**Kick-off: wall-mounted maintenance bypass panel for two paralleled UPSs**

Hospitals and data rooms must service their UPSs without dropping the load. They need a hand-operated panel that moves the load to the mains without a break, then isolates both UPSs. We plan 600 a year.

**Supply:** 400 V, three phases and neutral, 50 Hz, 200 kVA. Each UPS input and output carries up to 250 A. Fault level is 10 kA (17 kA peak) behind the site's current-limiting fuses or breaker. Impulse voltage is 6 kV.

**Surroundings:** indoors, 0 to 40 °C. Cable terminals may rise 70 K at most.

**Envelope:** at most 800 wide, 1150 high and 360 mm deep, and 80 kg. The installers' template sets four M10 or M12 wall anchors on 570 x 900 mm.

**Cables:** single cores. Mains and load come from above, up to 185 mm²; UPS and signal cables come from below, UPS cores up to 120 mm². Each power connection takes two M10 bolts at 30 mm pitch. Everything is connected from the front.

**Operation:**
- At most 120 N by hand, and 1,600 operations per switch.
- Every switch can be locked off with a padlock of 6 mm shackle.
- A switch with a welded contact must not reach OFF under 150 N on its control.
- IP20 while the panel is being operated.

**Signals:** each UPS needs volt-free 24 V contacts for its own switches and the shared ones. It must be on static bypass before the mains path closes around it, and a broken wire must never permit a transfer. The UPSs must be able to show the operator which switch comes next.

**Making it:** we are a switchgear maker with sheet-metal, machining, press, moulding, welding, finishing and assembly shops. Outside suppliers cover castings, forgings, extrusions, springs, heat treatment, plating and catalogue electrical parts.

The designer's answer:

## What has to switch, and in what order

200 kVA at 400 V is 200,000 / (1.73 × 400) = 289 A. The load path and the bypass path must each carry all of it. Each UPS way carries 250 A.

Two input switches, two output switches, a system isolator and a bypass switch do the job. The UPSs go to static bypass, the bypass switch closes, and both paths feed the load. The isolator, outputs and inputs then open and are padlocked. Protection lies upstream, so these are plain switch-disconnectors without trip units.

The input switches have three poles, and the neutral passes between them. The other four have four poles. A bolted jumper round the bypass switch keeps the neutral continuous. That makes 22 poles.

## Two rows of switches

Poles stand at 35 mm pitch for 250 A and at 45 mm for 289 A. Six switches in one row take 14 × 35 + 8 × 45 = 850 mm before any wall or gap, and the limit is 800. Three rows at the 280 mm row spacing would bring the panel to about 1,290 mm against 1,150.

Two rows fit. The four UPS switches stand below, near their cables. The isolator and bypass stand above, and the mains bars run down beside them. The body is 700 x 1000 x 320 mm.

Three galvanised carriers hold the switches and the bars' supports, with their faces 175 mm from the rear. The earth bar and the signal conduit lie in the space behind.

## Bars between the rows

Cable links would save cutting bars to shape. But an 18 mm core bent at eight diameters needs a 144 mm radius, and only 110 mm lies between the two rows of cases. Copper bars 5 mm thick do it instead. At 30 mm wide they carry 289 / 150 = 1.9 A/mm². The 25 mm necks at the smaller switches carry 289 / 125 = 2.3 A/mm², away from the bolt holes.

Three sets of four bus bars lie behind the risers at 25 mm spacing. At 17 kA peak the longest feels 0.2 × 17² × 287 / 25 = 664 N across its thin side. On a free 287 mm span that would be about 190 MPa. Laminate combs cut the longest free run to about 165 mm, and the stress to about 65 MPa.

## A switch whose speed isn't the operator's

A handle fixed to the contact shaft would be simpler, but a slow hand would draw a long arc. Here a spring pulls from the handle's lever to the knee of a toggle. About 30° into the handle's 42° closing swing, the spring's line passes the toggle's pivot. The knee then snaps over and turns the shaft 24°. The contacts part by about 20 mm.

The spring is 3 mm wire with 15 coils, about 32 N/mm. It is stretched 7.4 mm at OFF, which gives 236 N, and 4.4 mm at ON, which gives 139 N.

Toward OFF the lever also drives the toggle link directly. A welded pole therefore holds the handle short of OFF. Pressing with 150 N pulls at the stuck tip with an estimated 280 N.

The toggle pin strikes the side plates at each end of its travel. It is hardened 42CrMo4 with rounded shoulders.

## Keeping a contact shut at 17 kA

At the fault peak a contact tip is repelled with an estimated 108 N. Its spring gives 24 N, which can't hold it alone. Each closed arm therefore lies in a laminated steel U, which pulls it down as the current rises. Together they give an estimated 120 N, a thin margin.

There is one contact spot per pole, with silver tin oxide tips to resist welding. Five notched steel plates split the arc, and the gas leaves upward between barriers, away from the operator.

## Fingers, doors and cables

Behind the locked outer door is a dead front. Only the switch fronts, six lamps and the door's own screws pass through it, with a nominal 1.5 mm round each front. Clear polycarbonate guards cover the copper when the dead front is opened too, because much of it stays live in bypass.

The wall hides the back, so every bolt on the copper is drawn from the front. Nut plates are pinned behind the cable pads, and clinch nuts sit in the rear bar of each bus lap. The entry plates are aluminium, so that no steel closes round a single phase core.

## Telling the UPSs

Eight microswitches beside the handles close only at OFF. When the bypass handle leaves OFF, its two loops open and force both UPSs to static bypass before the poles meet. A broken core does the same.

Two more microswitches watch the shafts of the isolator and bypass, and close only when the poles are shut. Six lamps on the dead front, one for each switch, are lit by the UPSs. Wherever these wires pass the 400 V copper they run in sheathed cable, and they end in an earthed steel tray.

## Processes at 600 panels

- **Sheet metal:** laser-cut and folded, except the shell and entry plates, which are punched on a turret. The shell is 1.2 mm steel and both doors are 1 mm. A die for each piece would have little to do at 600 a year.
- **Bars:** laser-cut and tinned. Only the 12 bus bars are folded, at 8 mm inner radius on 5 mm copper.
- **Switches:** 600 panels need 3,600 switches and 13,200 poles, which justifies moulds and press tools. Cases are compression-moulded BMC with 0.5° draft, and 3° where core and cavity shut on each other. Fronts and handles are injection-moulded. Straps, arms, links and arc plates are stamped.
- **Bought:** hinges, lock, braids, microswitches, lamps, terminals, glands, pillars and fasteners.

## Order of assembly

1. Weld frames, rails, brackets and studs into the shell, then coat it.
2. Fit the earth bar and tie in the conduit.
3. Build the carriers on the bench and screw them in.
4. Build each switch on the bench and screw it to its carrier.
5. Slide in the bus bars, then bolt on pads, risers and stubs.
6. Fit the signal tray, wiring, switch fronts and guards.
7. Hang both doors, fit the entry plates, and test.

## Check against the brief

- **Size:** met with the doors shut. 700 wide, 1,011 high over the screw heads, and 320 mm deep over the lock, against 800, 1,150 and 360.
- **Mass:** to be weighed. My sum of the pieces is about 72 kg, which is also the specified net mass, against 80 kg.
- **Wall anchors:** met, with slots of 14 x 20 mm on 570 x 900, which take M10 or M12.
- **Current:** the bars are sized for 289 A and 250 A. Terminal rise is to be tested with the sheets behind the bus bars in place. The estimate is 66 K against 70 K with the bars open behind; the sheets take an unknown part of those 4 K, so the limit may be passed. Before release the rise must be worked out with every sheet and grille in place, and the bars made thicker if it exceeds 70 K.
- **Surroundings, 0 to 40 °C:** to be tested. The plastics beside the terminals must be checked for 40 + 70 = 110 °C, and the greased toggles at 0 °C.
- **Fault, 10 kA:** missed so far. The arm should stay down, but at the full 17 kA peak its single contact spot may weld. Before release each pole's 6 mm arm must become two of 3 mm, each free to move in the same slot, which cuts the repulsion at each spot to about 108 / 4 = 27 N if they share the current evenly. Yoke, braids, springs and hand force must then be worked out again, and the type test must show that neither arm welds.
- **Impulse, 6 kV:** to be tested. Parallel bars at the smaller pitch stand 10 mm apart.
- **Cables:** met. Entries are above and below as asked, with two M10 bolts at 30 mm pitch, all worked from the front. The M32 entries take cores 18 to 25 mm across, which covers 185 mm² above and 120 mm² below.
- **Hand force:** to be tested; about 100 N is estimated at the peak of opening.
- **1,600 operations:** to be tested. The weakest estimate is about 3,000, for the frame pin in the main switches.
- **Padlock:** met. The hole is 7.5 mm for a 6 mm shackle.
- **Welded contact:** to be tested at 150 N.
- **IP20:** to be tested with a probe, dead front shut.
- **Signals:** partly missed. Every switch has its contacts and a lamp; without one, the UPSs couldn't point the operator to it. The six lamps stand at 35 mm pitch, 12.5 mm to the right of the middle. At 50 the outer ones would strike the signal tray's sides, and at 40 one would land on the outer door's stiffener as the dead front opens. Their cable has 12 cores of 0.14 mm². The bypass interlock depends on the UPSs obeying the open loop; nothing mechanical enforces the sequence. Before release the bypass, isolator and output handles each need a lock, shut without power, that holds them at OFF while closing would put the mains path round a UPS that doesn't report static bypass. The locks must be fed from the mains as well as by the UPSs, or the load would stay dark with both UPSs dead; room for locks and supply has to be found.
- **600 a year:** the processes suit it; not costed.

One trade-off and one danger remain. A switch can be changed only with the panel dead, after its guards and lapping bars come off. The backs of the bus bars would be bare to a hand behind the carriers, so two sheets of 3 mm laminate, screwed to the combs, cover them. The sheets' edges are open for cooling and leave 14 mm to the carriers' flanges below them and 32 to 41 mm to those above, enough for a finger. To the right of the upper sheet the mains bars' lug ends, live even in bypass, stay bare behind, in a gap 114 mm high between two carriers. So still nobody may reach behind the carriers while the panel is live. A third sheet must cover these ends before release, and grilles that pass air but no finger must close the edges; neither is drawn yet. The double arms and the handle locks aren't in the model yet: it still has one 6 mm arm per pole.

design.py (build123d, millimetres) builds the pieces and their assembly, and ends with product, the parts list, where each made piece names the folder of its shop programs. Its other words: bodies: what moves as one, the first standing still; joins: how the copies of a body hold; joints: a tree, each at 0 in the pose drawn; stops: copies that meet at the end of a range; loops: pins that close a linkage; followers: pushed along until they touch; springs: their two ends; cables: drawn only; order: each copy with the way it comes from, and how far; show: about six seconds of the product at work; stands: false if it is held, hung or bolted down; mounted: what a wall, door or bench holds; set: formed after fitting; yearly: how many are made in a year; spec: the ratings, loads, sizes and flows of such a product; tools: tool points with their payload; harnesses: wires and cables with their ends, holds and runs, cut to length. Part 1 of 5:

FILE: design.py
"""Wall-mounted maintenance bypass panel for two paralleled UPSs: 400 V, 200 kVA, six switch-disconnectors."""

import math
from collections import defaultdict

from build123d import *


# ---------------------------------------------------------------- Enclosure
# The rear face is y = 0 and the door faces +y. Heights count from the underside of the gland plates.
WIDTH, HEIGHT, DEPTH = 700, 1000, 320
SHEET = 1.2  # shell, end frames and door stiffeners; each fold's inner radius is one thickness
PLATE = 1.5  # top plate and gland plates
SHELL_DEPTH, LIP = 295, 20
SHELL_HEIGHT = HEIGHT - 2 * PLATE
INSIDE_X = WIDTH / 2 - SHEET
ANCHOR_SLOT, ANCHOR_PITCH = (20, 14), (570, 900)  # for M10 or M12 wall anchors
TIE_HOLE_D, TIE_HOLE_X, TIE_HOLE_PITCH, TIE_HOLE_PAIRS = 4.2, 336, 15, 525  # for the site's cable ties
BRIDGE_X, BRIDGE_HEIGHTS = 184, (135, 285)  # the signal conduit is tied to these two lanced bridges
BRIDGE_LENGTH, BRIDGE_WIDTH, BRIDGE_RISE = 20, 5, 3.5
CORNER_GAP = 0.3  # between the flanges of a tray
EDGE_BREAK = 0.2  # the outside's cut edges are brushed before the powder goes on

PLATE_WIDTH, PLATE_CORNER = 692, 3
PLATE_DEPTH, GLAND_DEPTH = 287, 143
PLATE_SCREW_PITCH = 331
PLATE_SCREW_EDGE = 14
GLAND_OFFSET = (PLATE_DEPTH - GLAND_DEPTH) / 2
TOP_SCREWS = [(i * PLATE_SCREW_PITCH, j * (PLATE_DEPTH / 2 - PLATE_SCREW_EDGE)) for j in (-1, 0, 1) for i in (-1, 0, 1) if i or j]
GLAND_SCREWS = [(i * PLATE_SCREW_PITCH, j * (GLAND_DEPTH / 2 - PLATE_SCREW_EDGE)) for j in (-1, 1) for i in (-1, 0, 1)]
BOTTOM_SCREWS = [(x, y + side * GLAND_OFFSET) for side in (-1, 1) for x, y in GLAND_SCREWS]
FRAME_FLANGE, FRAME_LAND, FRAME_CORNER = 25, 9, 6  # the land runs from a screw to the window
KNOCKOUT_M32, KNOCKOUT_M25 = 32.4, 25.4  # gland holes: M32 for single cores of 120 to 185 mm2 (18 to 25 across), M25 for 70 mm2
KNOCKOUT_STEP, KNOCKOUT_STAGGER, EARTH_KNOCKOUT_ROW = 0.8, 14, -20  # the UPSs' are staggered, to leave room for nuts 36 across flats
MAINS_ENTRY_SHIFT = 9  # the outer gland nut clears the top frame
SIGNAL_HOLE = 20.4  # gland hole M20
SIGNAL_ENTRIES = [(BRIDGE_X + side * 20, -25) for side in (-1, 1)]

# ---------------------------------------------------------------- Doors
LOCK_COLLAR_D, LOCK_COLLAR = 28, 4
DOOR_SHEET, DOOR_WIDTH, DOOR_HEIGHT, DOOR_FLANGE = 1, 694, 991, 18
DOOR_Y = DEPTH - LOCK_COLLAR
DOOR_SWING = 120
HINGE_INSET, HINGE_PITCH, HINGE_LENGTH, HINGE_KNUCKLE = 7, 800, 50, 30
HINGE_R, HINGE_PIN, HINGE_LEAF = 5, 5, (34, 4)
HINGE_X, HINGE_Y = DOOR_WIDTH / 2 - HINGE_INSET, DOOR_Y - HINGE_INSET
HINGE_SCREW_X, HINGE_SCREW_PITCH, HINGE_STUD_X, HINGE_STUD_PITCH = -3, 20, -25, 34  # from the hinge's axis
HINGE_STUD_HOLE, HINGE_RELIEF = 6, (9, 1.5)  # a recess in the leaf clears each stud's flange and weld bead
LOCK_X, LOCK_THREAD, LOCK_FLATS, LOCK_BODY, LOCK_CORE, LOCK_SQUARE, LOCK_TURN = -300, 22, 20, 20, 14, 8, 90
LOCK_HOLE, LOCK_NUT = (22.5, 20.2), (27, 5)  # the standard cut-out and nut of a quarter-turn lock
CAM_REACH, CAM_WIDTH, CAM_THICK, CAM_CORNER, CAM_LAND, CAM_RAMP, CAM_SKEW = 44, 20, 4, 7, 1, 15, -45
CAM_DEPTH = DOOR_Y - SHELL_DEPTH + SHEET
BUFFER_X, BUFFER_PITCH, BUFFER_HOLE, BUFFER_HEAD, BUFFER_BARB = -341.5, 600, 5, (12, 3.5), (6.4, 4)  # diameters and lengths
STIFFENER_X, STIFFENER_LENGTH, STIFFENER_DEPTH, STIFFENER_FACE, STIFFENER_FOOT = 164, 900, 20, 16, 15
INNER_SHEET, INNER_WIDTH, INNER_HEIGHT, INNER_FLANGE, INNER_Y = 1, 650, 940, 20, 268
WINDOW_GAP = 1.5
LIP_NOTCH_AT, LIP_NOTCH = 28, (26, 14.5)
PIVOT_X, PIVOT_Y, PIVOT_D, PIVOT_SHOULDER = 314, 279, 8, 4
INNER_SCREW_PITCH, FERRULE_HOLE, FERRULE_D, FERRULE_HEIGHT, CATCH_SLOT = 880, 13, 16, 9, (14, 7)
BRACKET_THICK, BRACKET_WIDTH, BRACKET_REACH, BRACKET_FOOT = 3, 22, 48, 25
LAMPS, LAMP_ROW = ("input 1", "input 2", "output 1", "output 2", "isolator", "bypass"), 900
LAMP_PITCH, LAMP_MIDDLE = 35, 12.5  # they clear the signal tray's sides, and the outer door's stiffener when both doors are open
LAMP_THREAD, LAMP_HOLE = 22, 22.5  # the standard 22 mm device and its hole
LAMP_BEZEL, LAMP_LENS, LAMP_NUT, LAMP_BODY, LAMP_NECK = (29, 4), (24, 12), (29, 8), (21, 38), 16  # diameters and lengths
LAMP_ENTRY, LAMP_ENTRY_PITCH, LAMP_FLATS = 32, 9, 12

# ---------------------------------------------------------------- Switches
# Seen from the front: x across the poles, y up, z out from the carrier.
UNIT_PITCH, MAIN_PITCH = 35, 45
TERMINAL_THREAD = {UNIT_PITCH: 8, MAIN_PITCH: 10}
DRAFT, SHUT_OFF = 0.5, 3  # the second on faces where a mould's halves shut on each other
CASE_LENGTH, CASE_SPLIT, CASE_DEPTH, CASE_WALL, PARTITION = 170, 43, 70, 3, 8
CHAMBER_END, END_WALL, END_WALL_GAP = 55, 4, 0.6  # the end walls stop short of the straps, so that the cover seats on the base
CASE_CORNER, CASE_FILLET, ROOF_FILLET = 2, 1, 1.5
COVER_END = CHAMBER_END + END_WALL  # beyond it the base's partitions rise to the front in one piece
BAFFLE_STARTS, BAFFLE_SIZE = (-41, -10.5), 2.5  # from the bearings to both ends a rib on each partition enters the cover, and shuts the joint against arc gas
TERMINAL_AT, FOOT_SCREW_AT, STRAP_SCREW_AT, HOOD_SCREW_AT = 72, 64, 55, 76
FOOT_SCREWS, COVER_SCREWS = (-FOOT_SCREW_AT, FOOT_SCREW_AT), (-51, 22)
SCREW_BOSS_D, SPIGOT_D, SCREW_WELL = 10.4, 7, (7.4, 11)  # a spigot sleeves each cover screw where it crosses the joint
STRAP_SEAT, STRAP_THICK, CROSS_WALL = 20, 5, 9
TERMINAL_FACE = STRAP_SEAT + STRAP_THICK
LINE_STRAP_END, LOAD_STRAP_END = 28, 47.5
# A closed arm lies in a laminated steel U, walled off in the base. At 17 kA its pull and the spring give 120 N at the tip, which is repelled with 108 N.
YOKE_AT, YOKE_STACK, YOKE_WIDTH, YOKE_SPAN, YOKE_SLOT, YOKE_CORNER = 16.5, 18, 30, (4, 31), (11, 13.8), 10
YOKE_WALL, ARM_SLOT = 1.8, 7.2
VENTS, VENT_WIDTH, VENT_PITCH, VENT_TOP = 3, 3, 8.5, 62
BARRIER_THICK, BARRIER_LENGTH, BARRIER_TONGUE, BARRIER_SPAN = 2, 65, 3, (6, 60)
PRONG_AT, PRONG_SIZE, PRONG_BRIDGE = 74, (8, 7), 6
FRONT_SIZE, FRONT_HEIGHT, FRONT_WALL, FRONT_DRAFT, FRONT_CORNER, FRONT_EDGE = (96, 92), 27, 2.5, 1, 5, 3.5
FRONT_SCREW_AT, FRONT_BOSS_D, FRONT_BOSS, WELL_FILLET = 36, 8, 14, 0.7
BARREL_WIDTH, HANDLE_SLOT, LEAD_NOTCH, LEAD_LIP = 56, (-17, 17, -29.5, 27.5), (8, 9), (12, 0.4)
PADLOCK_AT, PADLOCK_HOLE, EAR_SIZE, EAR_AT = (56, -7), 7.5, (4.5, 17), 21  # the shackle bars the handle's way up
MECHANISM_WINDOW = (-14.3, 14.3, -46, 21)
AUX_SIZE, AUX_AT, AUX_PEG, AUX_PEG_PITCH = (6.4, 20, 9.5), (20, -30.5), (2.6, 3), 9.5
LEAD_BOOT, LEAD_HEIGHT = (8, 6), 5.5
PLUNGER_AT, PLUNGER_D, PLUNGER_PROUD, PLUNGER_TRAVEL, PLUNGER_PRESSED = -7, 2.4, 2.2, 2.1, 1.4  # pressed only while the handle is at OFF
POLE_CONTACT_AT, POLE_CONTACT_BUSH, POLE_CONTACT_EAR, POLE_CONTACT_LEAD = -33.5, 6, (8, 2.5), 13  # on the main switches: pressed only while the poles are shut

# The mechanism, seen from the side: x out from the carrier, y up, z along the shaft. Closing turns it to the left.
SHAFT_AT, HANDLE_AT, FRAME_PIN_AT, SPACER_AT = (CASE_SPLIT, -19), (68, -10), (CASE_SPLIT, -37), (73, 14)
SHAFT_SQUARE, SLEEVE_D, COLLAR_D, COLLAR_WIDTH, COLLAR_FILLET, CORNER_RELIEF = 8, 15, 19, 1, 0.5, 0.8
RUNNING_PLAY, PRESS, LEAD_IN, JOURNAL_CHAMFER, PIN_CHAMFER = 0.2, 0.03, (0.15, 0.3), 0.2, 0.4
STEEL, PIN_D, PIVOT_PIN_D, FRAME_PIN_D, FRAME_PIN_BODY, FRAME_PIN_SEAT = 1.5, 4, 6, 5, 8, 2.5
ROD_D, CRANK_D, HOOK_SEAT, RIVET_HEAD = 6, 5, (5, 3), (5.5, 0.7)  # the spring's hooks lie in grooves; diameters and lengths
KNEE_WAIST, KNEE_FILLET = 6, 2  # radii on the toggle pin, under the hook and at its shoulders
ANCHOR_SEAT, SUNK_HEAD, ARM_PIN, ARM_KNURL = 5, (5.6, 0.8), (5, 16), (5.05, 5)
LOWER_LINK_Z, UPPER_LINK_Z, SIDE_PLATE_Z, LEVER_Z = 7.6, 8.8, 10.5, 12.2  # inner faces
# The spring pulls from the lever to the toggle's knee. As the handle carries it past the upper link's pivot, the knee snaps over,
# whatever the hand's speed. Toward OFF the lever also drives that link, so it can't get there while the contacts are shut.
# All its pivots are greased when it is built.
HANDLE_OFF, HANDLE_SWING, TOGGLE_OFF, TOGGLE_SWING = -24, 42, 188.5, 35
UPPER_LINK, LOWER_LINK, LOWER_LINK_THICK, LINK_WIDTH, DRIVE_ARM = 25, 22.9, 1, 9, 8
TOGGLE_RISE, ANCHOR_ARM = 18, 61  # from the handle's pivot to the upper link's pivot, and to the spring's anchor inside the grip
LEVER_REACH, LEVER_TIP, LEVER_OUTLINE = 67, 17, [(-7, 6), (8, 15), (23, 16), (36, 8.5)]
SHIELD_R, SHIELD_WALL, SHIELD_RIM, SHIELD_OUTLINE, PEG_D, PEG_SPAN = 40, 2.5, 19.5, [(19, 17), (16.5, 24), (16.5, 41)], 4, 46
GRIP_REACH, GRIP_THICK, GRIP_WIDTH, GRIP_FILLET, SOCKET_DEPTH, SOCKET_WALL, SOCKET_RIB = 69.5, 21, 32, 1, 8, 2, 2.5
GRIP_ROOT = (-12, 14.5)  # the hollow grip widens toward the shield, where the spring swings in it
SIDE_PLATE_OUTLINE = [(37, -43), (32, -22), (32, -14), (54, 0), (68.5, 20), (78.5, 20), (93.5, -6), (93.5, -16), (62, -25), (50, -43)]
CRANK_AT, ARM_PIVOT_AT, SPRING_SEAT_AT = (0, 30), (-18, -4), (5, 18)  # in the contact holder, from the shaft
HOLDER_WIDTH, CRANK_WIDTH, HOLDER_SLOT = 19, 12, 6.4  # its cheeks keep the live arm and its pin 6 mm from the steel of the mechanism
HOLDER_OUTLINE = [(-27.5, -9), (-27.5, 0), (-21, 4.5), (-11, 10.5), (5, 10.5), (10.5, 4), (10.5, -5.5), (5, -11), (-5, -13), (-5, -22), (-17, -22)]  # hub and cheeks
FLAG_REACH = 23  # a lug behind the crank comes up under the cover's roof as the poles shut
CRANK_OUTLINE = [(-13, -10), (-13, 18), (-9.5, 23), (-9.5, 35), (-4, 40), (2, 40), (7.5, 32), (7.5, -1), (FLAG_REACH, -10), (FLAG_REACH, -20), (17, -20), (12, -10)]
HOLDER_ROOF = [(-12.4, -25), (-12.4, -12), (-6.5, -7), (-6.5, 29.2), (1.5, 43.2)]  # its first stretch stops the arm's tail
ARM_THICK, ARM_BELLY, ARM_BACK, ARM_TAIL, ARM_TIP_AT, ARM_CORNER, ARM_SWING = 6, -4, 11, (5, -17), (4, 57), 2, 3.1  # from the arm's pivot
ARM_OUTLINE = [ARM_TAIL, (1, -17), (-5.5, -3), (-5.5, 3), (ARM_BELLY, 7), (ARM_BELLY, 34), (ARM_TIP_AT[0], 50), (ARM_TIP_AT[0], 63)]
ARM_OUTLINE += [(ARM_BACK, 63), (19, 54), (19, 48), (ARM_BACK, 34), (ARM_BACK, -2), (ARM_TAIL[0], -7)]
TIP_SIZE, TIP_THICK = 10, 2
TIP_AT = SHAFT_AT[1] + ARM_PIVOT_AT[1] + ARM_TIP_AT[1]
BRAIDS_A_POLE, BRAID_D = {UNIT_PITCH: 5, MAIN_PITCH: 6}, 5  # round, 16 mm2 each
# The braids leave their foot toward the base's back, and lie in a half round behind the shaft that deepens as the switch closes. Places and ways:
BRAID_START, BRAID_BOW = ((28.5, -44.5), 175), ((14, -33), 115)
BRAID_TURN, BRAID_FINISH = ((-12.3, 0), 88), ((-5, 15), 35)  # from the arm's pivot
BRAID_SADDLE = [(3.5, 16), (3.5, 22), (-5.5, 18.5)]
BRAID_PAD = (6, 7, 4)  # the foot's lap on the strap, and its height at the strap's end and at the screw
CONTACT_SPRING = {"wire": 1.2, "outer": 7.5, "active_coils": 4.5, "free_length": 15.3, "ends": "closed"}  # 17.5 N at the tip as it touches, 24 N when home
TOGGLE_SPRING = {"wire": 3, "outer": 15, "active_coils": 15, "free_length": 63.5, "ends": "hooks"}  # 140 N at ON; 325 N at most, which is 950 MPa in its hooks
CHUTE_START, CHEEK_THICK, CHUTE_PLAY, CHEEK_HEEL = 28, 1.5, 0.5, (39, 42)
ARC_PLATES, ARC_PITCH, ARC_FIRST, ARC_AT, ARC_LENGTH, ARC_TAB, ARC_NOTCH = 5, 4.5, 30, 41.5, 24, 8, (10, 13, 18)

# ---------------------------------------------------------------- Chassis and bars
# Seen from the front: u to the right, heights as above, depths out from the carriers' faces.
CARRIER_Y, CARRIER_SHEET, CARRIER_LENGTH, CARRIER_SCREW_U = 175, 1.5, 656, 321
CARRIER_HEIGHT, CARRIER_FLANGE, COMB_FLANGE, TOP_CARRIER_HEIGHT = 146, 14, 32, 36
CARRIER_SCREW_PITCH, CARRIER_WINDOW = 110, 84
UNIT_ROW, MAIN_ROW, TOP_ROW = 330, 610, 815
RAIL_REACH, RAIL_FOOT, RAIL_WEB, RAIL_EAR = 38, 16, 12, 26
RAIL_NUTS = [row + side * CARRIER_SCREW_PITCH / 2 for row in (UNIT_ROW, MAIN_ROW) for side in (-1, 1)] + [TOP_ROW]
ISOLATOR_U, OUTPUT_2_U, BYPASS_U, MAINS_U = -225, -80, 62, 242  # middles of four columns each
PHASES = ("N", "L1", "L2", "L3")
SWITCHES = {  # u, row, poles, pitch, auxiliary contacts
    "input 1": (BYPASS_U + UNIT_PITCH / 2, UNIT_ROW, 3, UNIT_PITCH, 1),
    "input 2": (MAINS_U + UNIT_PITCH / 2, UNIT_ROW, 3, UNIT_PITCH, 1),
    "output 1": (ISOLATOR_U, UNIT_ROW, 4, UNIT_PITCH, 1),
    "output 2": (OUTPUT_2_U, UNIT_ROW, 4, UNIT_PITCH, 1),
    "isolator": (ISOLATOR_U, MAIN_ROW, 4, MAIN_PITCH, 2),
    "bypass": (BYPASS_U, MAIN_ROW, 4, MAIN_PITCH, 2),
}
BAR_THICK, BAR_WIDE, BAR_NARROW, BAR_BEND, BAR_CORNER = 5, 30, 25, 8, 2.5
LAP_END = 12.5  # from a bolt to the bar's end
BUS_PITCH, BUS_FIRST, BUS_BACK = 25, 12, 4  # the lowest bar lies above a case's end, and all lie behind the carriers' faces
BUS_LEVEL = {"L3": (0, 1), "N": (1, 1), "L2": (2, -1), "L1": (3, -1)}  # place in the stack, and whether its tabs point up or down
SPREAD = (494, 521)  # the risers go from one pole pitch to the other
UPS_LUG, MAINS_LUG, LOAD_LUG, LUG_PITCH = 192, 715, 862, 30  # midway between the two M10 holes of a standard bar end 25 or 30
MAIN_CORE, UPS_CORE = (42.5, 27), (40.5, 24)  # the depth of a fitted lug's barrel (DIN 46235, 185 and 120 mm2), and its core's hole in the guards
NUT_PLATE, SPRING_PIN, LUG_BOLT = (16, 46, 8), (3, 5, 12), 25  # pinned behind each bar end, so that a lug is bolted from the front alone
CLEAT_ROW, CLEAT_SPAN, CLEAT_WIDTH, CLEAT_THREAD, CLEAT_PILOT = 232, (-300, 318), 20, 13, (5, 17)
CLEAT_SCREWS = (-260, -152.5, -45, 62, 132, 207, 277)  # from behind, each between two bars
JUMPER_U, JUMPER_ENDS = -50, (507, 715)
INSULATOR_D, INSULATOR_HEX, INSULATOR_BAND, INSULATOR_PITCH = 20, 24, 9, 60
INSERT_D, INSERT_WAIST, INSERT_LENGTH, INSERT_CHAMFER = 10, 8, 9, 0.5
COMB_THICK, COMB_SPINE, COMB_CAP, COMB_SCREWS, COMB_PILOT, COMB_CORNER = 10, 12, 10, (11, 24), 14, 2
COMBS = {UNIT_ROW: (-152, 152), MAIN_ROW: (-125, -38)}
BUS_SHEET, BUS_SHEET_SPAN = 3, {UNIT_ROW: (-328, 328), MAIN_ROW: (-328, 165)}  # behind the combs, over the backs of the bars
GUARD_THICK, PILLAR_LENGTH, PILLAR_HEX = 2, 85, 10
# Clear guards leave a finger no way to the copper while the inner door is open. Each has an outline, and returns (start, end, depth) on its edges.
# Where cables leave a guard, its return laps that of a screen behind the lugs, and their notches close round each core.
GUARD_CORNER, GUARD_GAP, RETURN_LAP, GUARD_TOP, GUARD_FOOT = 3, 3, 10, 967, 86
STEP_AT, STEP_DROP = (828, 834), 24  # over the lugs the load shield steps back, to give the inner door's lamp cable room at the hinge
LOAD_GUARD = [(-310, 675), (152, 675), (152, 830), (124, 830), (124, 796), (-126, 796), (-126, STEP_AT[0]), (-310, STEP_AT[0])]
LOAD_RETURNS = [((-306, 675), (-140, 675), 9), ((-310, 827), (-310, 699), 78), ((-310, 696), (-310, 679), 13), ((-126, 804), (-126, 827), 78)]
HOOD = [(-310, STEP_AT[1]), (-126, STEP_AT[1]), (-126, GUARD_TOP), (-310, GUARD_TOP)]
HOOD_RETURNS = [((-310, 963), (-310, 835), 54), ((-126, 835), (-126, 963), 54), ((-130, GUARD_TOP), (-306, GUARD_TOP), PILLAR_LENGTH - STEP_DROP - MAIN_CORE[0] + RETURN_LAP)]
MAINS_GUARD = [(-146, 372), (131, 372), (131, 268), (208, 268), (208, 372), (311, 372), (311, 335), (326, 335), (326, 925), (297, 925), (297, GUARD_TOP)]
MAINS_GUARD += [(124, GUARD_TOP), (124, 834), (156, 834), (156, 668), (-112, 668), (-112, 652), (-146, 652)]
MAINS_RETURNS = [((-142, 372), (-115, 372), 13), ((-6, 372), (23, 372), 80), ((135, 268), (204, 268), 52), ((-146, 546), (-146, 391), 11)]
MAINS_RETURNS += [((326, 700), (326, 921), 20), ((293, GUARD_TOP), (128, GUARD_TOP), 20)]
RISER_GUARD = [(-295, 399), (-135, 399), (-135, 541), (-315, 541), (-315, 419), (-295, 419)]
RISER_RETURNS = [((-315, 537), (-315, 423), 80), ((-311, 419), (-299, 419), 80)]
TERMINAL_GUARD = [(-67, GUARD_FOOT), (67, GUARD_FOOT), (67, 261), (-67, 261)]  # one over each UPS cable's four lugs, which are bared alone
TERMINAL_RETURNS = [((67, 90), (67, 217), 62), ((67, 220), (67, 243), 39), ((-67, 243), (-67, 220), 39), ((-67, 217), (-67, 90), 62)]
TERMINAL_RETURNS += [((-63, GUARD_FOOT), (63, GUARD_FOOT), CASE_DEPTH - UPS_CORE[0] + RETURN_LAP)]
TERMINAL_BARRIER, TERMINAL_BARRIER_AT = [(0, -91), (0, 64.5), (-39.5, 64.5), (-39.5, 40), (-62, 40), (-62, -91)], 180
GUARD_STRIP_SPAN = (290, 925)
LOAD_SCREEN = [(-314, 834), (-233, 834), (-233, 802), (-217, 802), (-217, 834), (-140, 834), (-140, 802), (-122, 802), (-122, GUARD_TOP - 3), (-314, GUARD_TOP - 3)]
LOAD_SCREEN_SCREWS, ANCHOR_ACCESS = [(ISOLATOR_U, TOP_ROW), (-131, TOP_ROW)], 26
TERMINAL_SCREEN, TERMINAL_SCREEN_SCREWS = (-327, 327, GUARD_FOOT + 3, 226.5), [(-319, 208), (319, 208)]  # it comes off, to bare the earth bar
SCREEN_EAR, CLEAT_REBATE = 18, (5, 2.3)  # its ends lie on the carrier's ears, and its upper edge behind the cleat
LOAD_PILLARS = [(u, TOP_ROW) for u in (ISOLATOR_U - MAIN_PITCH, ISOLATOR_U + MAIN_PITCH, 138)]
MAINS_PILLARS = [(8, 385), (144, 385), (-100, MAIN_ROW), (MAINS_U + MAIN_PITCH, MAIN_ROW), (MAINS_U, TOP_ROW)]
LUG_BARRIER, LUG_BARRIER_TAB, LUG_BARRIER_TAB_PITCH, CEMENT_GAP = (75, 140), 14, 60, 0.1
LOAD_BARRIERS, MAINS_BARRIERS = (ISOLATOR_U, (895, 895, 895)), (MAINS_U, (756, 738, 756))  # a pillar carries on from the middle one of the mains
EARTH_AT, EARTH_PITCH, EARTH_WAYS, EARTH_SPACER, SPACER_BORE, SPACER_CHAMFER = (90, 130), 38, 6, (18, 22), 9.5, 0.5
TRAY_SIZE, TRAY_FLANGE, TRAY_SHEET, TRAY_ROW, TRAY_SCREW_PITCH = (240, 156), 75, 1, 878, 140  # the signal compartment
TRAY_ENTRY_U, TRAY_ENTRY_DEPTH, SITE_ENTRY_ROW = 95, 28, 933
# The site's signal cables are pushed up a conduit, which leads from their grommets along the rear wall into the tray's back.
CONDUIT_D, CONDUIT_WALL, CONDUIT_BEND, CONDUIT_MOUTH, CONDUIT_PROUD = 32, 1.5, 100, 90, 10
CONDUIT_SET, CONDUIT_SET_AT = 20, 420  # it is set over by this angle, from this height
TIE_BAND, TIE_HEAD = (4.8, 1.2), (7, 5, 8)
GLAND_THREAD, GLAND_HEX, GLAND_CAP, GLAND_NUT, GLAND_SEAL, GLAND_BORE = (25, 8), (29, 5), (29, 18), (32, 6), (16.5, 16), 20  # across, and long
GLAND_TOP = GLAND_HEX[1] + 1 + GLAND_CAP[1]
STAY_WIDTH, STAY_FOOT = 30, 26
TERMINAL_ROW, TERMINALS, TERMINAL_PITCH, TERMINAL_SIZE, TERMINAL_ENTRY, END_CLAMP = 895, 16, 5.2, (48, 39), 17, 6
TERMINAL_WIDTH = 2 * TERMINAL_PITCH  # a two-pole block for each circuit
TERMINAL_MIDDLE = TERMINAL_WIDTH  # off centre, so that the row clears the conduit's end
DIN_WIDTH, DIN_TROUGH, DIN_DEPTH, DIN_SHEET, DIN_SLOT, DIN_PITCH, DIN_SLOTS = 35, 27, 7.5, 1, (15, 5.3), 25, 8  # top-hat rail 35 x 7.5
WALL_STUD, INNER_DOOR_STUDS, OUTER_DOOR_STUD = (225, 230), ((275, 90), (255, 220)), (305, 420)  # earth studs: y or x, and height
MOUNT_SIZE, MOUNT_HEIGHT, MOUNT_AT, MOUNT_INSET = 13, 4, 51, 17.5
STRIP_Y, STRIP_ROW, STRIP_FOOT, STRIP_LEG, STRIP_SLOT, STRIP_SLOT_AT, STRIP_PITCH, STRIP_SLOTS = 242, 590, 15, 18, (8, 3), 8, 30, 11
FORK_AT, LOOM_ROW, LOOM_MOUNTS = (712, 62), 837, {"loom left": -45, "loom right": -8}
DOOR_LOOM_ROW, DOOR_MOUNTS = 950, {"door hinge": -230, "door middle": -175, "door left": -120, "door right": -5}
CONTACT_CABLE_D, LAMP_CABLE_D, CORE_D, JACKET_END = 3.8, 6.3, 1.5, 15  # the lamp cable's jacket ends so far beyond its outermost ties

# ---------------------------------------------------------------- Standard parts
CLEARANCE = {3.5: 4, 4: 4.5, 4.2: 4.8, 5: 5.5, 6: 6.6, 8: 9, 10: 11}
PILOT, PILOT_DEPTH = {3.5: 3, 4.2: 3.6}, 12.5  # for tapping screws in glass-filled thermosets
PAN_HEAD = {3.5: (6.6, 2.9), 4.2: (8, 3.5), 5: (9.5, 3.7), 6: (12, 4.6)}
HEXAGON = {5: (8, 3.5, 4.7), 6: (10, 4, 5.2), 8: (13, 5.3, 6.8), 10: (16, 6.4, 8.4)}  # across flats, head, nut
CONICAL = {8: (8.4, 18, 2), 10: (10.5, 23, 2.5)}  # DIN 6796, pressed flat
WASHER = {5: (5.3, 15, 1.2), 6: (6.4, 12, 1.6), 8: (8.4, 16, 1.6)}
CLINCH = {4: (5.4, 7.9, 2), 5: (6.4, 8.7, 2), 6: (8.7, 11, 4), 8: (10.5, 12.7, 5.5)}  # hole, body, height
CLINCH_SHANK, CLINCH_BITE = 0.9, 0.1
BAR_HOLE = CLEARANCE | {"nut": CLINCH[8][0], "pin": SPRING_PIN[1]}  # where bars lap, the rear one has a clinch nut M8
LOCK_WASHER = (6.4, 11, 0.7)  # DIN 6798, pressed flat
STUD_FLANGE = {5: (6.5, 0.8), 6: (13, 1.5), 8: (9, 0.8)}
RING_TERMINAL = 1

LOW = (Align.CENTER, Align.CENTER, Align.MIN)
HIGH = (Align.CENTER, Align.CENTER, Align.MAX)


# ================================================================ Sizes that follow from the others
def turned(point, angle, about=(0, 0)):
    """A point turned about the origin, then carried to another."""
    c, s = math.cos(math.radians(angle)), math.sin(math.radians(angle))
    return (about[0] + point[0] * c - point[1] * s, about[1] + point[0] * s + point[1] * c)


def bearing(start, end):
    return math.degrees(math.atan2(end[1] - start[1], end[0] - start[0]))


def shaft_angle(knee):
    """Where the links hold the contact shaft."""
    reach, crank = math.dist(SHAFT_AT, knee), math.hypot(*CRANK_AT)
    spread = math.degrees(math.acos((reach**2 + crank**2 - LOWER_LINK**2) / (2 * reach * crank)))
    return bearing(SHAFT_AT, knee) + spread - bearing((0, 0), CRANK_AT)


def arm_rest():
    """How far its spring turns an open contact arm before the tail meets the holder: the wipe."""
    corner = (ARM_TAIL[0] - ARM_CORNER, -ARM_TAIL[1] - ARM_CORNER)
    room = HOLDER_ROOF[0][0] - ARM_PIVOT_AT[0] - ARM_CORNER
    return bearing((0, 0), corner) - math.degrees(math.acos(room / math.hypot(*corner)))


CAM_NOSE = turned((CAM_CORNER, 0), CAM_SKEW, (CAM_REACH - CAM_CORNER, CAM_CORNER - CAM_WIDTH / 2))
COLLAR_AT = (PARTITION + CHUTE_PLAY + COLLAR_WIDTH) / 2
JOURNAL_D, KNEE_SHOULDER = PIVOT_PIN_D - RUNNING_PLAY, LOWER_LINK_Z - 0.1
RIVET_JOURNAL, LEVER_JOURNAL = [LEVER_Z + 0.1 - z for z in (UPPER_LINK_Z, SIDE_PLATE_Z)]
PADLOCK_HEIGHT = HANDLE_AT[0] + PADLOCK_AT[0] - CASE_DEPTH
POLE_PLUNGER_PROUD = CASE_DEPTH - SHAFT_AT[0] - FLAG_REACH + PLUNGER_PRESSED
TOGGLE_AT = turned((TOGGLE_RISE, 0), 0, HANDLE_AT)
KNEE_OFF, KNEE_ON = [turned((UPPER_LINK, 0), angle, TOGGLE_AT) for angle in (TOGGLE_OFF, TOGGLE_OFF - TOGGLE_SWING)]
ANCHOR_OFF = turned((ANCHOR_ARM, 0), HANDLE_OFF, HANDLE_AT)
SHAFT_OFF = shaft_angle(KNEE_OFF)
SHAFT_SWING = shaft_angle(KNEE_ON) - SHAFT_OFF
CRANK_OFF = turned(CRANK_AT, SHAFT_OFF, SHAFT_AT)
ARM_PIVOT_OFF = turned(ARM_PIVOT_AT, SHAFT_OFF, SHAFT_AT)
ARM_OFF = SHAFT_OFF + arm_rest()
PEG_AT = turned((CASE_DEPTH + AUX_SIZE[2] + PLUNGER_PROUD - PLUNGER_PRESSED + PEG_D / 2 - HANDLE_AT[0], AUX_AT[1] + PLUNGER_AT), -HANDLE_OFF)
TOGGLE_SPRING["fitted_length"] = math.dist(KNEE_OFF, ANCHOR_OFF) + HOOK_SEAT[0]
SPRING_ARM = SPRING_SEAT_AT[1] - ARM_PIVOT_AT[1] - CONTACT_SPRING["outer"] / 2
CONTACT_SPRING["fitted_length"] = SPRING_SEAT_AT[0] - ARM_PIVOT_AT[0] - ARM_BACK + SPRING_ARM * math.radians(arm_rest())


def spaced(count, pitch, middle=0):
    return [middle + (k - (count - 1) / 2) * pitch for k in range(count)]


def column(phase, pitch, middle=0):
    return spaced(len(PHASES), pitch, middle)[PHASES.index(phase)]


def mechanism_pole(poles, pitch):
    """The mechanism stands over L2."""
    return spaced(poles, pitch)[-2]


def case_screws(poles, pitch, heights):
    """Screws in the outer partitions."""
    return [(x, y) for x in spaced(2, (poles - 2) * pitch) for y in heights]


def bus_height(row, phase):
    return row + CASE_LENGTH / 2 + BUS_FIRST + BUS_LEVEL[phase][0] * BUS_PITCH


def lap_height(row, phase):
    return bus_height(row, phase) + BUS_LEVEL[phase][1] * BUS_PITCH


def chute_width(pitch):
    return pitch - PARTITION - 2 * CHUTE_PLAY


def frame_pin_length(pitch):
    return pitch - PARTITION + 2 * FRAME_PIN_SEAT


def strap_width(pitch):
    return chute_width(pitch) - 2 * (CHEEK_THICK + CHUTE_PLAY)


UPS_HOLES, MAINS_HOLES = [spaced(2, LUG_PITCH, middle) for middle in (UPS_LUG, MAINS_LUG)]
COMB_SLOTS = sorted(bus_height(0, phase) - CARRIER_HEIGHT / 2 for phase in PHASES)
COMB_BACK = BUS_BACK + BAR_WIDE + COMB_SPINE
SHEET_SCREWS = [sum(pair) / 2 for pair in (COMB_SLOTS[:2], COMB_SLOTS[2:])]  # midway between two slots
INSULATORS = {
    UNIT_ROW: [(column("N", UNIT_PITCH, MAINS_U), h) for h in spaced(2, INSULATOR_PITCH, UNIT_ROW)],
    MAIN_ROW: [(u, h) for u in spaced(4, MAIN_PITCH, MAINS_U) for h in spaced(2, INSULATOR_PITCH, MAIN_ROW)],
    TOP_ROW: [(u, TOP_ROW) for u in spaced(4, MAIN_PITCH, ISOLATOR_U)],
}
PILLARS = {row: [(u, h) for u, h in LOAD_PILLARS + MAINS_PILLARS if abs(h - row) < CARRIER_HEIGHT / 2] for row in INSULATORS}
TRAY_SCREWS = [(u, TOP_ROW) for u in spaced(2, TRAY_SCREW_PITCH)] + [(0, SITE_ENTRY_ROW)]
DIN_SCREWS = [(u, TERMINAL_ROW) for u in spaced(2, (DIN_SLOTS - 1) * DIN_PITCH)]
SITE_ENTRY, CONDUIT_Y = (-TRAY_ENTRY_U, SITE_ENTRY_ROW), SHEET + BRIDGE_RISE + CONDUIT_D / 2
UPS_PADS = [x for u, row, poles, pitch, _ in SWITCHES.values() if row == UNIT_ROW for x in spaced(poles, pitch, u)]
NEUTRAL_PADS = [column("L3", UNIT_PITCH, BYPASS_U) + UNIT_PITCH, column("N", UNIT_PITCH, MAINS_U)]
LOWER_PADS = sorted(UPS_PADS + NEUTRAL_PADS)
LOAD_PADS = spaced(len(PHASES), MAIN_PITCH, ISOLATOR_U)
CARRIER_NUTS = {UNIT_ROW: TERMINAL_SCREEN_SCREWS, MAIN_ROW: [], TOP_ROW: TRAY_SCREWS[:2] + LOAD_SCREEN_SCREWS}
CLEAT_SEATS = [(left - BAR_NARROW / 2 - CHUTE_PLAY, right + BAR_NARROW / 2 + CHUTE_PLAY) for left, right in sorted([*zip(UPS_PADS, UPS_PADS), tuple(NEUTRAL_PADS)])]
RISER_SCREWS = [(u, MAIN_ROW - HOOD_SCREW_AT) for u in spaced(2, 2 * MAIN_PITCH, ISOLATOR_U)]
TERMINAL_SCREWS = [(u, UNIT_ROW - HOOD_SCREW_AT) for u in spaced(len(PHASES) - 1, UNIT_PITCH)]


# ================================================================ Sketches and blanks that several pieces share
def outline(points, radius=0):
    """A polygon whose corners are rounded: all by one radius, or each by its own."""
    radii = radius if isinstance(radius, list) else [radius] * len(points)
    leftward = sum(a[0] * b[1] - a[1] * b[0] for a, b in zip(points, points[1:] + points[:1])) > 0
    with BuildSketch(mode=Mode.PRIVATE) as shape:
        Polygon(*(points if leftward else points[::-1]), align=None)
        for r in sorted(set(radii) - {0}):
            corners = [p for p, own in zip(points, radii) if own == r]
            fillet([v for v in shape.vertices() if any(math.dist((v.X, v.Y), p) < 1e-6 for p in corners)], r)
    return shape.sketch


def oblong(x0, x1, y0, y1, radius=0):
    return outline([(x0, y0), (x1, y0), (x1, y1), (x0, y1)], radius)


def centred(width, length, radius=0):
    return oblong(*spaced(2, width), *spaced(2, length), radius)


def relieved(width, length):
    """A moulded opening for a sharp-cornered bar: its corners are round grooves."""
    with BuildSketch(mode=Mode.PRIVATE) as opening:
        Rectangle(width, length)
        with GridLocations(width - CORNER_RELIEF, length - CORNER_RELIEF, 2, 2):
            Circle(CORNER_RELIEF)
    return opening.sketch


def folded(points, thick, bend):
    """The section of a bent strip that lies to the left of a line through the points; bend is the inner radius."""
    ways = [bearing(a, b) for a, b in zip(points, points[1:])]
    turns = [0] + [(b - a + 180) % 360 - 180 for a, b in zip(ways, ways[1:])] + [0]
    left = [turned((0, thick / math.cos(math.radians(t / 2))), w + t / 2, p) for p, w, t in zip(points, ways[:1] + ways, turns)]
    right_radii = [bend + thick * (t > 0) if t else 0 for t in turns]
    left_radii = [bend + thick * (t < 0) if t else 0 for t in turns]
    return outline(points + left[::-1], right_radii + left_radii[::-1])


def drafted(sketch, start, end, angle=DRAFT, edge=0):
    """A moulded block or core that narrows from one height to another, where its edges may be rounded."""
    with BuildPart(mode=Mode.PRIVATE) as block:
        extrude(Pos(0, 0, start) * sketch, amount=abs(end - start), dir=(0, 0, end - start))
        walls = block.faces().filter_by(Plane.XY, reverse=True)
        draft(walls, Plane.XY.offset(start), math.copysign(angle, end - start))
        if edge:
            fillet(block.edges().group_by(Axis.Z)[-(end > start)], edge)
    return block.part


def tray(width, length, flange, thick):
    """A sheet on z = 0 with four flanges folded up; its corners are relieved."""
    fold = 2 * thick
    with BuildPart(mode=Mode.PRIVATE) as blank:
        for plane, half, run in ((Plane.XZ, width / 2, length / 2), (Plane.YZ, length / 2, width / 2)):
            section = folded([(-half, flange), (-half, 0), (half, 0), (half, flange)], thick, thick)
            extrude(plane * section, amount=run - fold, both=True)
        with BuildSketch(Plane.XY.offset(fold + thick)):
            with GridLocations(width - thick, 0, 2, 1):
                Rectangle(thick, length - 2 * thick - CORNER_GAP)
            with GridLocations(0, length - thick, 1, 2):
                Rectangle(width - 2 * thick - CORNER_GAP, thick)
        extrude(amount=flange - fold - thick)
    return blank.part


def ring(bore, outside, length):
    with BuildPart() as piece:
        with BuildSketch():
            Circle(outside / 2)
            Circle(bore / 2, mode=Mode.SUBTRACT)
        extrude(amount=length)
    return piece.part


def flat(shape, thick, holes=()):
    """A flat piece on z = 0 with round holes (x, y, diameter)."""
    with BuildPart() as piece:
        with BuildSketch():
            add(shape)
            for x, y, d in holes:
                with Locations((x, y)):
                    Circle(d / 2, mode=Mode.SUBTRACT)
        extrude(amount=thick)
    return piece.part


def lathed(profile):
    """A round piece about z, from its (radius, z) outline."""
    with BuildPart() as piece:
        revolve(Plane.XZ * outline(profile), Axis.Z)
    return piece.part


# ================================================================ Enclosure
def make_shell():
    """Rear wall, sides and front lips in one sheet; the origin is the middle of the rear face."""
    half = WIDTH / 2
    section = [(LIP - half, SHELL_DEPTH), (-half, SHELL_DEPTH), (-half, 0), (half, 0), (half, SHELL_DEPTH), (half - LIP, SHELL_DEPTH)]
    arch = [(0, -BRIDGE_LENGTH / 2), (BRIDGE_RISE, BRIDGE_RISE - BRIDGE_LENGTH / 2), (BRIDGE_RISE, BRIDGE_LENGTH / 2 - BRIDGE_RISE), (0, BRIDGE_LENGTH / 2)]
    with BuildPart() as shell:
        extrude(folded(section, SHEET, SHEET), amount=SHELL_HEIGHT / 2, both=True)
        rims = shell.faces().filter_by(Axis.Z) + shell.faces().filter_by(Axis.X).sort_by(SortBy.AREA)[:2]
        chamfer(rims.edges(), EDGE_BREAK)
        with BuildSketch(Plane.XZ):
            for side, angle in ((1, 0), (-1, 90)):
                with Locations(*[(x, side * ANCHOR_PITCH[1] / 2) for x in spaced(2, ANCHOR_PITCH[0])]):
                    SlotOverall(*ANCHOR_SLOT, rotation=angle)
            with Locations(*[(TIE_HOLE_X, z) for pair in spaced(2, TIE_HOLE_PAIRS) for z in spaced(2, TIE_HOLE_PITCH, pair)]):
                Circle(TIE_HOLE_D / 2)
            with Locations(*[(BRIDGE_X, h - HEIGHT / 2) for h in BRIDGE_HEIGHTS]):
                Rectangle(BRIDGE_WIDTH, BRIDGE_LENGTH)
        extrude(amount=-SHEET, mode=Mode.SUBTRACT)
        chamfer(shell.edges(Select.LAST).filter_by(Plane.XZ).filter_by(lambda edge: abs(edge.center().X - BRIDGE_X) > BRIDGE_WIDTH), EDGE_BREAK)
        with BuildSketch(Plane.YZ.offset(BRIDGE_X)):
            with Locations(*[(0, h - HEIGHT / 2) for h in BRIDGE_HEIGHTS]):
                add(outline(arch + [(y + SHEET, z) for y, z in arch[::-1]]))
        extrude(amount=BRIDGE_WIDTH / 2, both=True)
        with BuildSketch(Plane.XZ.offset(-SHELL_DEPTH)):  # door buffers and hinge screws
            with Locations((BUFFER_X, 0)), GridLocations(0, BUFFER_PITCH, 1, 2):
                Circle(BUFFER_HOLE / 2)
            with Locations(*[(HINGE_X + HINGE_SCREW_X, z) for hinge in spaced(2, HINGE_PITCH) for z in spaced(2, HINGE_SCREW_PITCH, hinge)]):
                Circle(CLEARANCE[5] / 2)
        extrude(amount=SHEET, mode=Mode.SUBTRACT)
    return shell.part


def end_frame(screws, plate_depth, windows):
    """Spot-welded into an end of the shell, with a window under each plate"""
    with BuildPart() as frame:
        add(tray(2 * INSIDE_X, SHELL_DEPTH - 2 * SHEET, FRAME_FLANGE, SHEET))
        with BuildSketch():
            with Locations(*[(0, y) for y in windows]):
                RectangleRounded(2 * (PLATE_SCREW_PITCH - FRAME_LAND), plate_depth - 2 * (PLATE_SCREW_EDGE + FRAME_LAND), FRAME_CORNER)
            with Locations(*screws):
                Circle(CLINCH[6][0] / 2)
        extrude(amount=SHEET, mode=Mode.SUBTRACT)
    return frame.part


def make_top_frame():
    return end_frame(TOP_SCREWS, PLATE_DEPTH, [0])


def make_bottom_frame():
    return end_frame(BOTTOM_SCREWS, GLAND_DEPTH, [-GLAND_OFFSET, GLAND_OFFSET])


def entry_plate(depth, screws, knockouts, holes=()):
    """Its outer face is z = 0; the knockouts, listed by diameter, are pressed inward"""
    with BuildPart() as plate:
        with BuildSketch():
            RectangleRounded(PLATE_WIDTH, depth, PLATE_CORNER)
            with Locations(*screws):
                Circle(CLEARANCE[6] / 2, mode=Mode.SUBTRACT)
            for at in holes:
                with Locations(at):
                    Circle(SIGNAL_HOLE / 2, mode=Mode.SUBTRACT)
        extrude(amount=PLATE)
        chamfer([edge for face in plate.faces().filter_by(Axis.Z) for edge in face.outer_wire().edges()], EDGE_BREAK)
        for d, places in knockouts.items():
            with Locations(*places):
                Cylinder(d / 2, PLATE + KNOCKOUT_STEP, align=LOW)
                Cylinder(d / 2, KNOCKOUT_STEP, align=LOW, mode=Mode.SUBTRACT)
            fillet(plate.edges(Select.LAST).group_by(Axis.Z)[0], EDGE_BREAK)  # the punch rolls these rims over
    return plate.part


# The load's cores come in on the axes of their lugs' barrels; the others reach theirs by bends of eight diameters' radius or more.
# The earth cores go down the chase behind the carriers. The plates are aluminium, so that no steel closes round one phase.
TOP_CORE_ROW, BOTTOM_CORE_ROW = [CARRIER_Y + axis - SHELL_DEPTH / 2 for axis, _ in (MAIN_CORE, UPS_CORE)]
TOP_CORES = [(u, TOP_CORE_ROW) for middle in (ISOLATOR_U, MAINS_U - MAINS_ENTRY_SHIFT) for u in spaced(len(PHASES), MAIN_PITCH, middle)]
TOP_KNOCKOUTS = {KNOCKOUT_M32: TOP_CORES + [(x, -GLAND_OFFSET) for x in spaced(2, (EARTH_WAYS - 1) * EARTH_PITCH, EARTH_AT[0])]}
FRONT_KNOCKOUTS = {KNOCKOUT_M32: [(-u, BOTTOM_CORE_ROW - GLAND_OFFSET - KNOCKOUT_STAGGER * (-1) ** k) for k, u in enumerate(LOWER_PADS)]}
REAR_KNOCKOUTS = {KNOCKOUT_M25: [(-u, EARTH_KNOCKOUT_ROW) for u in spaced(EARTH_WAYS - 2, MAIN_PITCH, EARTH_AT[0])]}

def make_top_plate():
    """For lifting, M6 eye bolts take the place of its four corner screws."""
    return entry_plate(PLATE_DEPTH, TOP_SCREWS, TOP_KNOCKOUTS)


def make_front_gland_plate():
    return entry_plate(GLAND_DEPTH, GLAND_SCREWS, FRONT_KNOCKOUTS)


def make_rear_gland_plate():
    return entry_plate(GLAND_DEPTH, GLAND_SCREWS, REAR_KNOCKOUTS, SIGNAL_ENTRIES)


def side_rail(side):
    """An angle on a side wall, cut back between its ears to keep clear of the bars; the origin is its corner at the lowest nut"""
    points = [(0, -RAIL_FOOT), (0, 0), (-side * RAIL_REACH, 0)]
    nuts = [h - RAIL_NUTS[0] for h in RAIL_NUTS]
    with BuildPart() as rail:
        extrude(Pos(0, 0, -RAIL_EAR / 2) * folded(points[::side], CARRIER_SHEET, CARRIER_SHEET), amount=nuts[-1] + RAIL_EAR)
        with BuildSketch(Plane.XZ):
            with Locations(*[(side * (CARRIER_SCREW_U - INSIDE_X), z) for z in nuts]):
                Circle(CLINCH[5][0] / 2)
            for low, high in zip(nuts, nuts[1:]):
                with Locations((-side * RAIL_REACH, (low + high) / 2)):
                    RectangleRounded(2 * (RAIL_REACH - RAIL_WEB), high - low - RAIL_EAR, FRAME_CORNER)
        extrude(amount=CARRIER_SHEET, mode=Mode.SUBTRACT)
    return rail.part


def make_left_rail():
    return side_rail(1)


def make_right_rail():
    return side_rail(-1)


def make_tray_stay():
    """A Z on the rear wall that backs the signal tray against a screwdriver's push; the origin is its nut, seen from the front"""
    half, wall = STAY_FOOT / 2, SHEET + CARRIER_SHEET - CARRIER_Y
    with BuildPart() as stay:
        section = folded([(half, 0), (-half, 0), (-half, wall), (-half - STAY_FOOT, wall)], CARRIER_SHEET, CARRIER_SHEET)
        extrude(Plane.XZ * section, amount=STAY_WIDTH / 2, both=True)
        Hole(CLINCH[5][0] / 2)
    return stay.part


def make_tie_strip():
    """A slotted angle on the hinge side's wall, to which the signal cables are tied; the origin is the middle of its corner"""
    with BuildPart() as strip:
        extrude(folded([(0, -STRIP_FOOT), (0, 0), (-STRIP_LEG, 0)], SHEET, SHEET), amount=STRIP_SLOTS * STRIP_PITCH / 2, both=True)
        with BuildSketch(Plane.XZ):
            with Locations((-STRIP_SLOT_AT, 0)), GridLocations(0, STRIP_PITCH, 1, STRIP_SLOTS):
                SlotOverall(*STRIP_SLOT, rotation=90)
        extrude(amount=SHEET, mode=Mode.SUBTRACT)
    return strip.part


def make_guard_strip():
    """An angle on the lock side's wall that shuts the slot beside the mains shield; the origin is the foot of its corner"""
    with BuildPart() as strip:
        extrude(folded([(STRIP_LEG, 0), (0, 0), (0, -STRIP_FOOT)], SHEET, SHEET), amount=GUARD_STRIP_SPAN[1] - GUARD_STRIP_SPAN[0])
    return strip.part


def door_bracket(opening):
    """An angle on a side wall, for the inner door; the origin is its opening, and its foot points to -z"""
    wall = INSIDE_X - PIVOT_X
    with BuildPart() as bracket:
        section = folded([(wall, -BRACKET_FOOT), (wall, 0), (wall - BRACKET_REACH, 0)], BRACKET_THICK, BRACKET_THICK)
        extrude(Plane.XZ * section, amount=BRACKET_WIDTH / 2, both=True)
        extrude(opening, amount=-BRACKET_THICK, mode=Mode.SUBTRACT)
    return bracket.part


def make_pivot_bracket():
    return door_bracket(Circle(6 / 2))


def make_catch_bracket():
    return door_bracket(SlotOverall(*CATCH_SLOT))


def outer_door_tray():
    """Its face is z = 0, its flanges point to +z, and y is up"""
    with BuildPart() as door:
        add(tray(DOOR_WIDTH, DOOR_HEIGHT, DOOR_FLANGE, DOOR_SHEET))
        with BuildSketch():
            with Locations((LOCK_X, 0)):
                Circle(LOCK_HOLE[0] / 2)
                Rectangle(LOCK_HOLE[1], LOCK_HOLE[1], mode=Mode.INTERSECT)
            with Locations(*[(DOOR_WIDTH / 2, y) for y in spaced(2, HINGE_PITCH)]):
                Rectangle(6 * SHEET, HINGE_LENGTH + 3)
        extrude(amount=DOOR_FLANGE, mode=Mode.SUBTRACT)
    return door.part


def make_outer_door():
    """Its rim is broken all round, but for the edges that are shut in at the corners"""
    corners = [(x, y, DOOR_FLANGE) for x in spaced(2, DOOR_WIDTH - 2 * DOOR_SHEET) for y in spaced(2, DOOR_HEIGHT - 2 * DOOR_SHEET)]
    with BuildPart() as door:
        add(outer_door_tray())
        rim = door.faces().filter_by(lambda face: 2 * face.area < DOOR_SHEET * face.outer_wire().length and abs(face.center().X - LOCK_X) > LOCK_HOLE[0])
        chamfer(rim.edges().filter_by(lambda edge: edge.length > DOOR_FLANGE / 2 and min(map(edge.distance_to, corners)) > CORNER_GAP), EDGE_BREAK)
    return door.part


def make_door_stiffener():
    """A Z along y, spot-welded into the outer door; its free face, z = 0, has holes for two buffers"""
    half, skin = STIFFENER_FACE / 2, SHEET - STIFFENER_DEPTH
    with BuildPart() as stiffener:
        section = folded([(half, 0), (-half, 0), (-half, skin), (SHEET - half - STIFFENER_FOOT, skin)], SHEET, SHEET)
        extrude(Plane.XZ * section, amount=STIFFENER_LENGTH / 2, both=True)
        with GridLocations(0, BUFFER_PITCH, 1, 2):
            Hole(BUFFER_HOLE / 2)
    return stiffener.part


def make_inner_door():
    """The dead front, seen from the front; its flanges point to the operator"""
    with BuildPart() as door:
        add(tray(INNER_WIDTH, INNER_HEIGHT, INNER_FLANGE, INNER_SHEET))
        with BuildSketch():
            with Locations(*[(u + mechanism_pole(poles, pitch), row + HANDLE_AT[1] - HEIGHT / 2) for u, row, poles, pitch, _ in SWITCHES.values()]):
                RectangleRounded(FRONT_SIZE[0] + 2 * WINDOW_GAP, FRONT_SIZE[1] + 2 * WINDOW_GAP, FRONT_CORNER)
            with Locations(*[(PIVOT_X, y) for y in spaced(2, INNER_SCREW_PITCH)]):
                Circle(FERRULE_HOLE / 2)
            with Locations((LAMP_MIDDLE, LAMP_ROW - HEIGHT / 2)), GridLocations(LAMP_PITCH, 0, len(LAMPS), 1):
                Circle(LAMP_HOLE / 2)
        extrude(amount=INNER_SHEET, mode=Mode.SUBTRACT)
        with BuildSketch(Plane.XZ):
            with Locations((-PIVOT_X, PIVOT_Y - INNER_Y)):
                Circle((PIVOT_D + 0.3) / 2)
            with Locations((LIP_NOTCH_AT - PIVOT_X, INNER_FLANGE)):  # clears the lip and the outer door when it is open
                RectangleRounded(LIP_NOTCH[0], 2 * LIP_NOTCH[1], 3)
        extrude(amount=INNER_HEIGHT / 2, both=True, mode=Mode.SUBTRACT)
    return door.part


def make_hinge_post():
    """The fixed half of a concealed hinge, about its axis; the slope on its shoulders is the stop."""
    left, right, lip = HINGE_SCREW_X - HINGE_R, HINGE_SCREW_X + HINGE_R, SHELL_DEPTH - HINGE_Y
    near, far = turned((HINGE_R, 2), -DOOR_SWING), turned((HINGE_R, 5), -DOOR_SWING)
    with BuildPart() as post:
        extrude(outline([(left, lip), (right, lip), far, near, (left, near[1])]), amount=HINGE_LENGTH / 2, both=True)
        with BuildSketch():
            Circle(HINGE_R)
            add(outline([(left, near[1]), near, far, (0, 0), (-HINGE_R + 1, 0)]))
            Circle(HINGE_PIN / 2 + 0.05, mode=Mode.SUBTRACT)
        extrude(amount=HINGE_KNUCKLE / 2, both=True)
        with Locations(*[(HINGE_SCREW_X, lip, z) for z in spaced(2, HINGE_SCREW_PITCH)]):
            Cylinder(5 / 2, 10, rotation=(-90, 0, 0), align=LOW, mode=Mode.SUBTRACT)
    return post.part
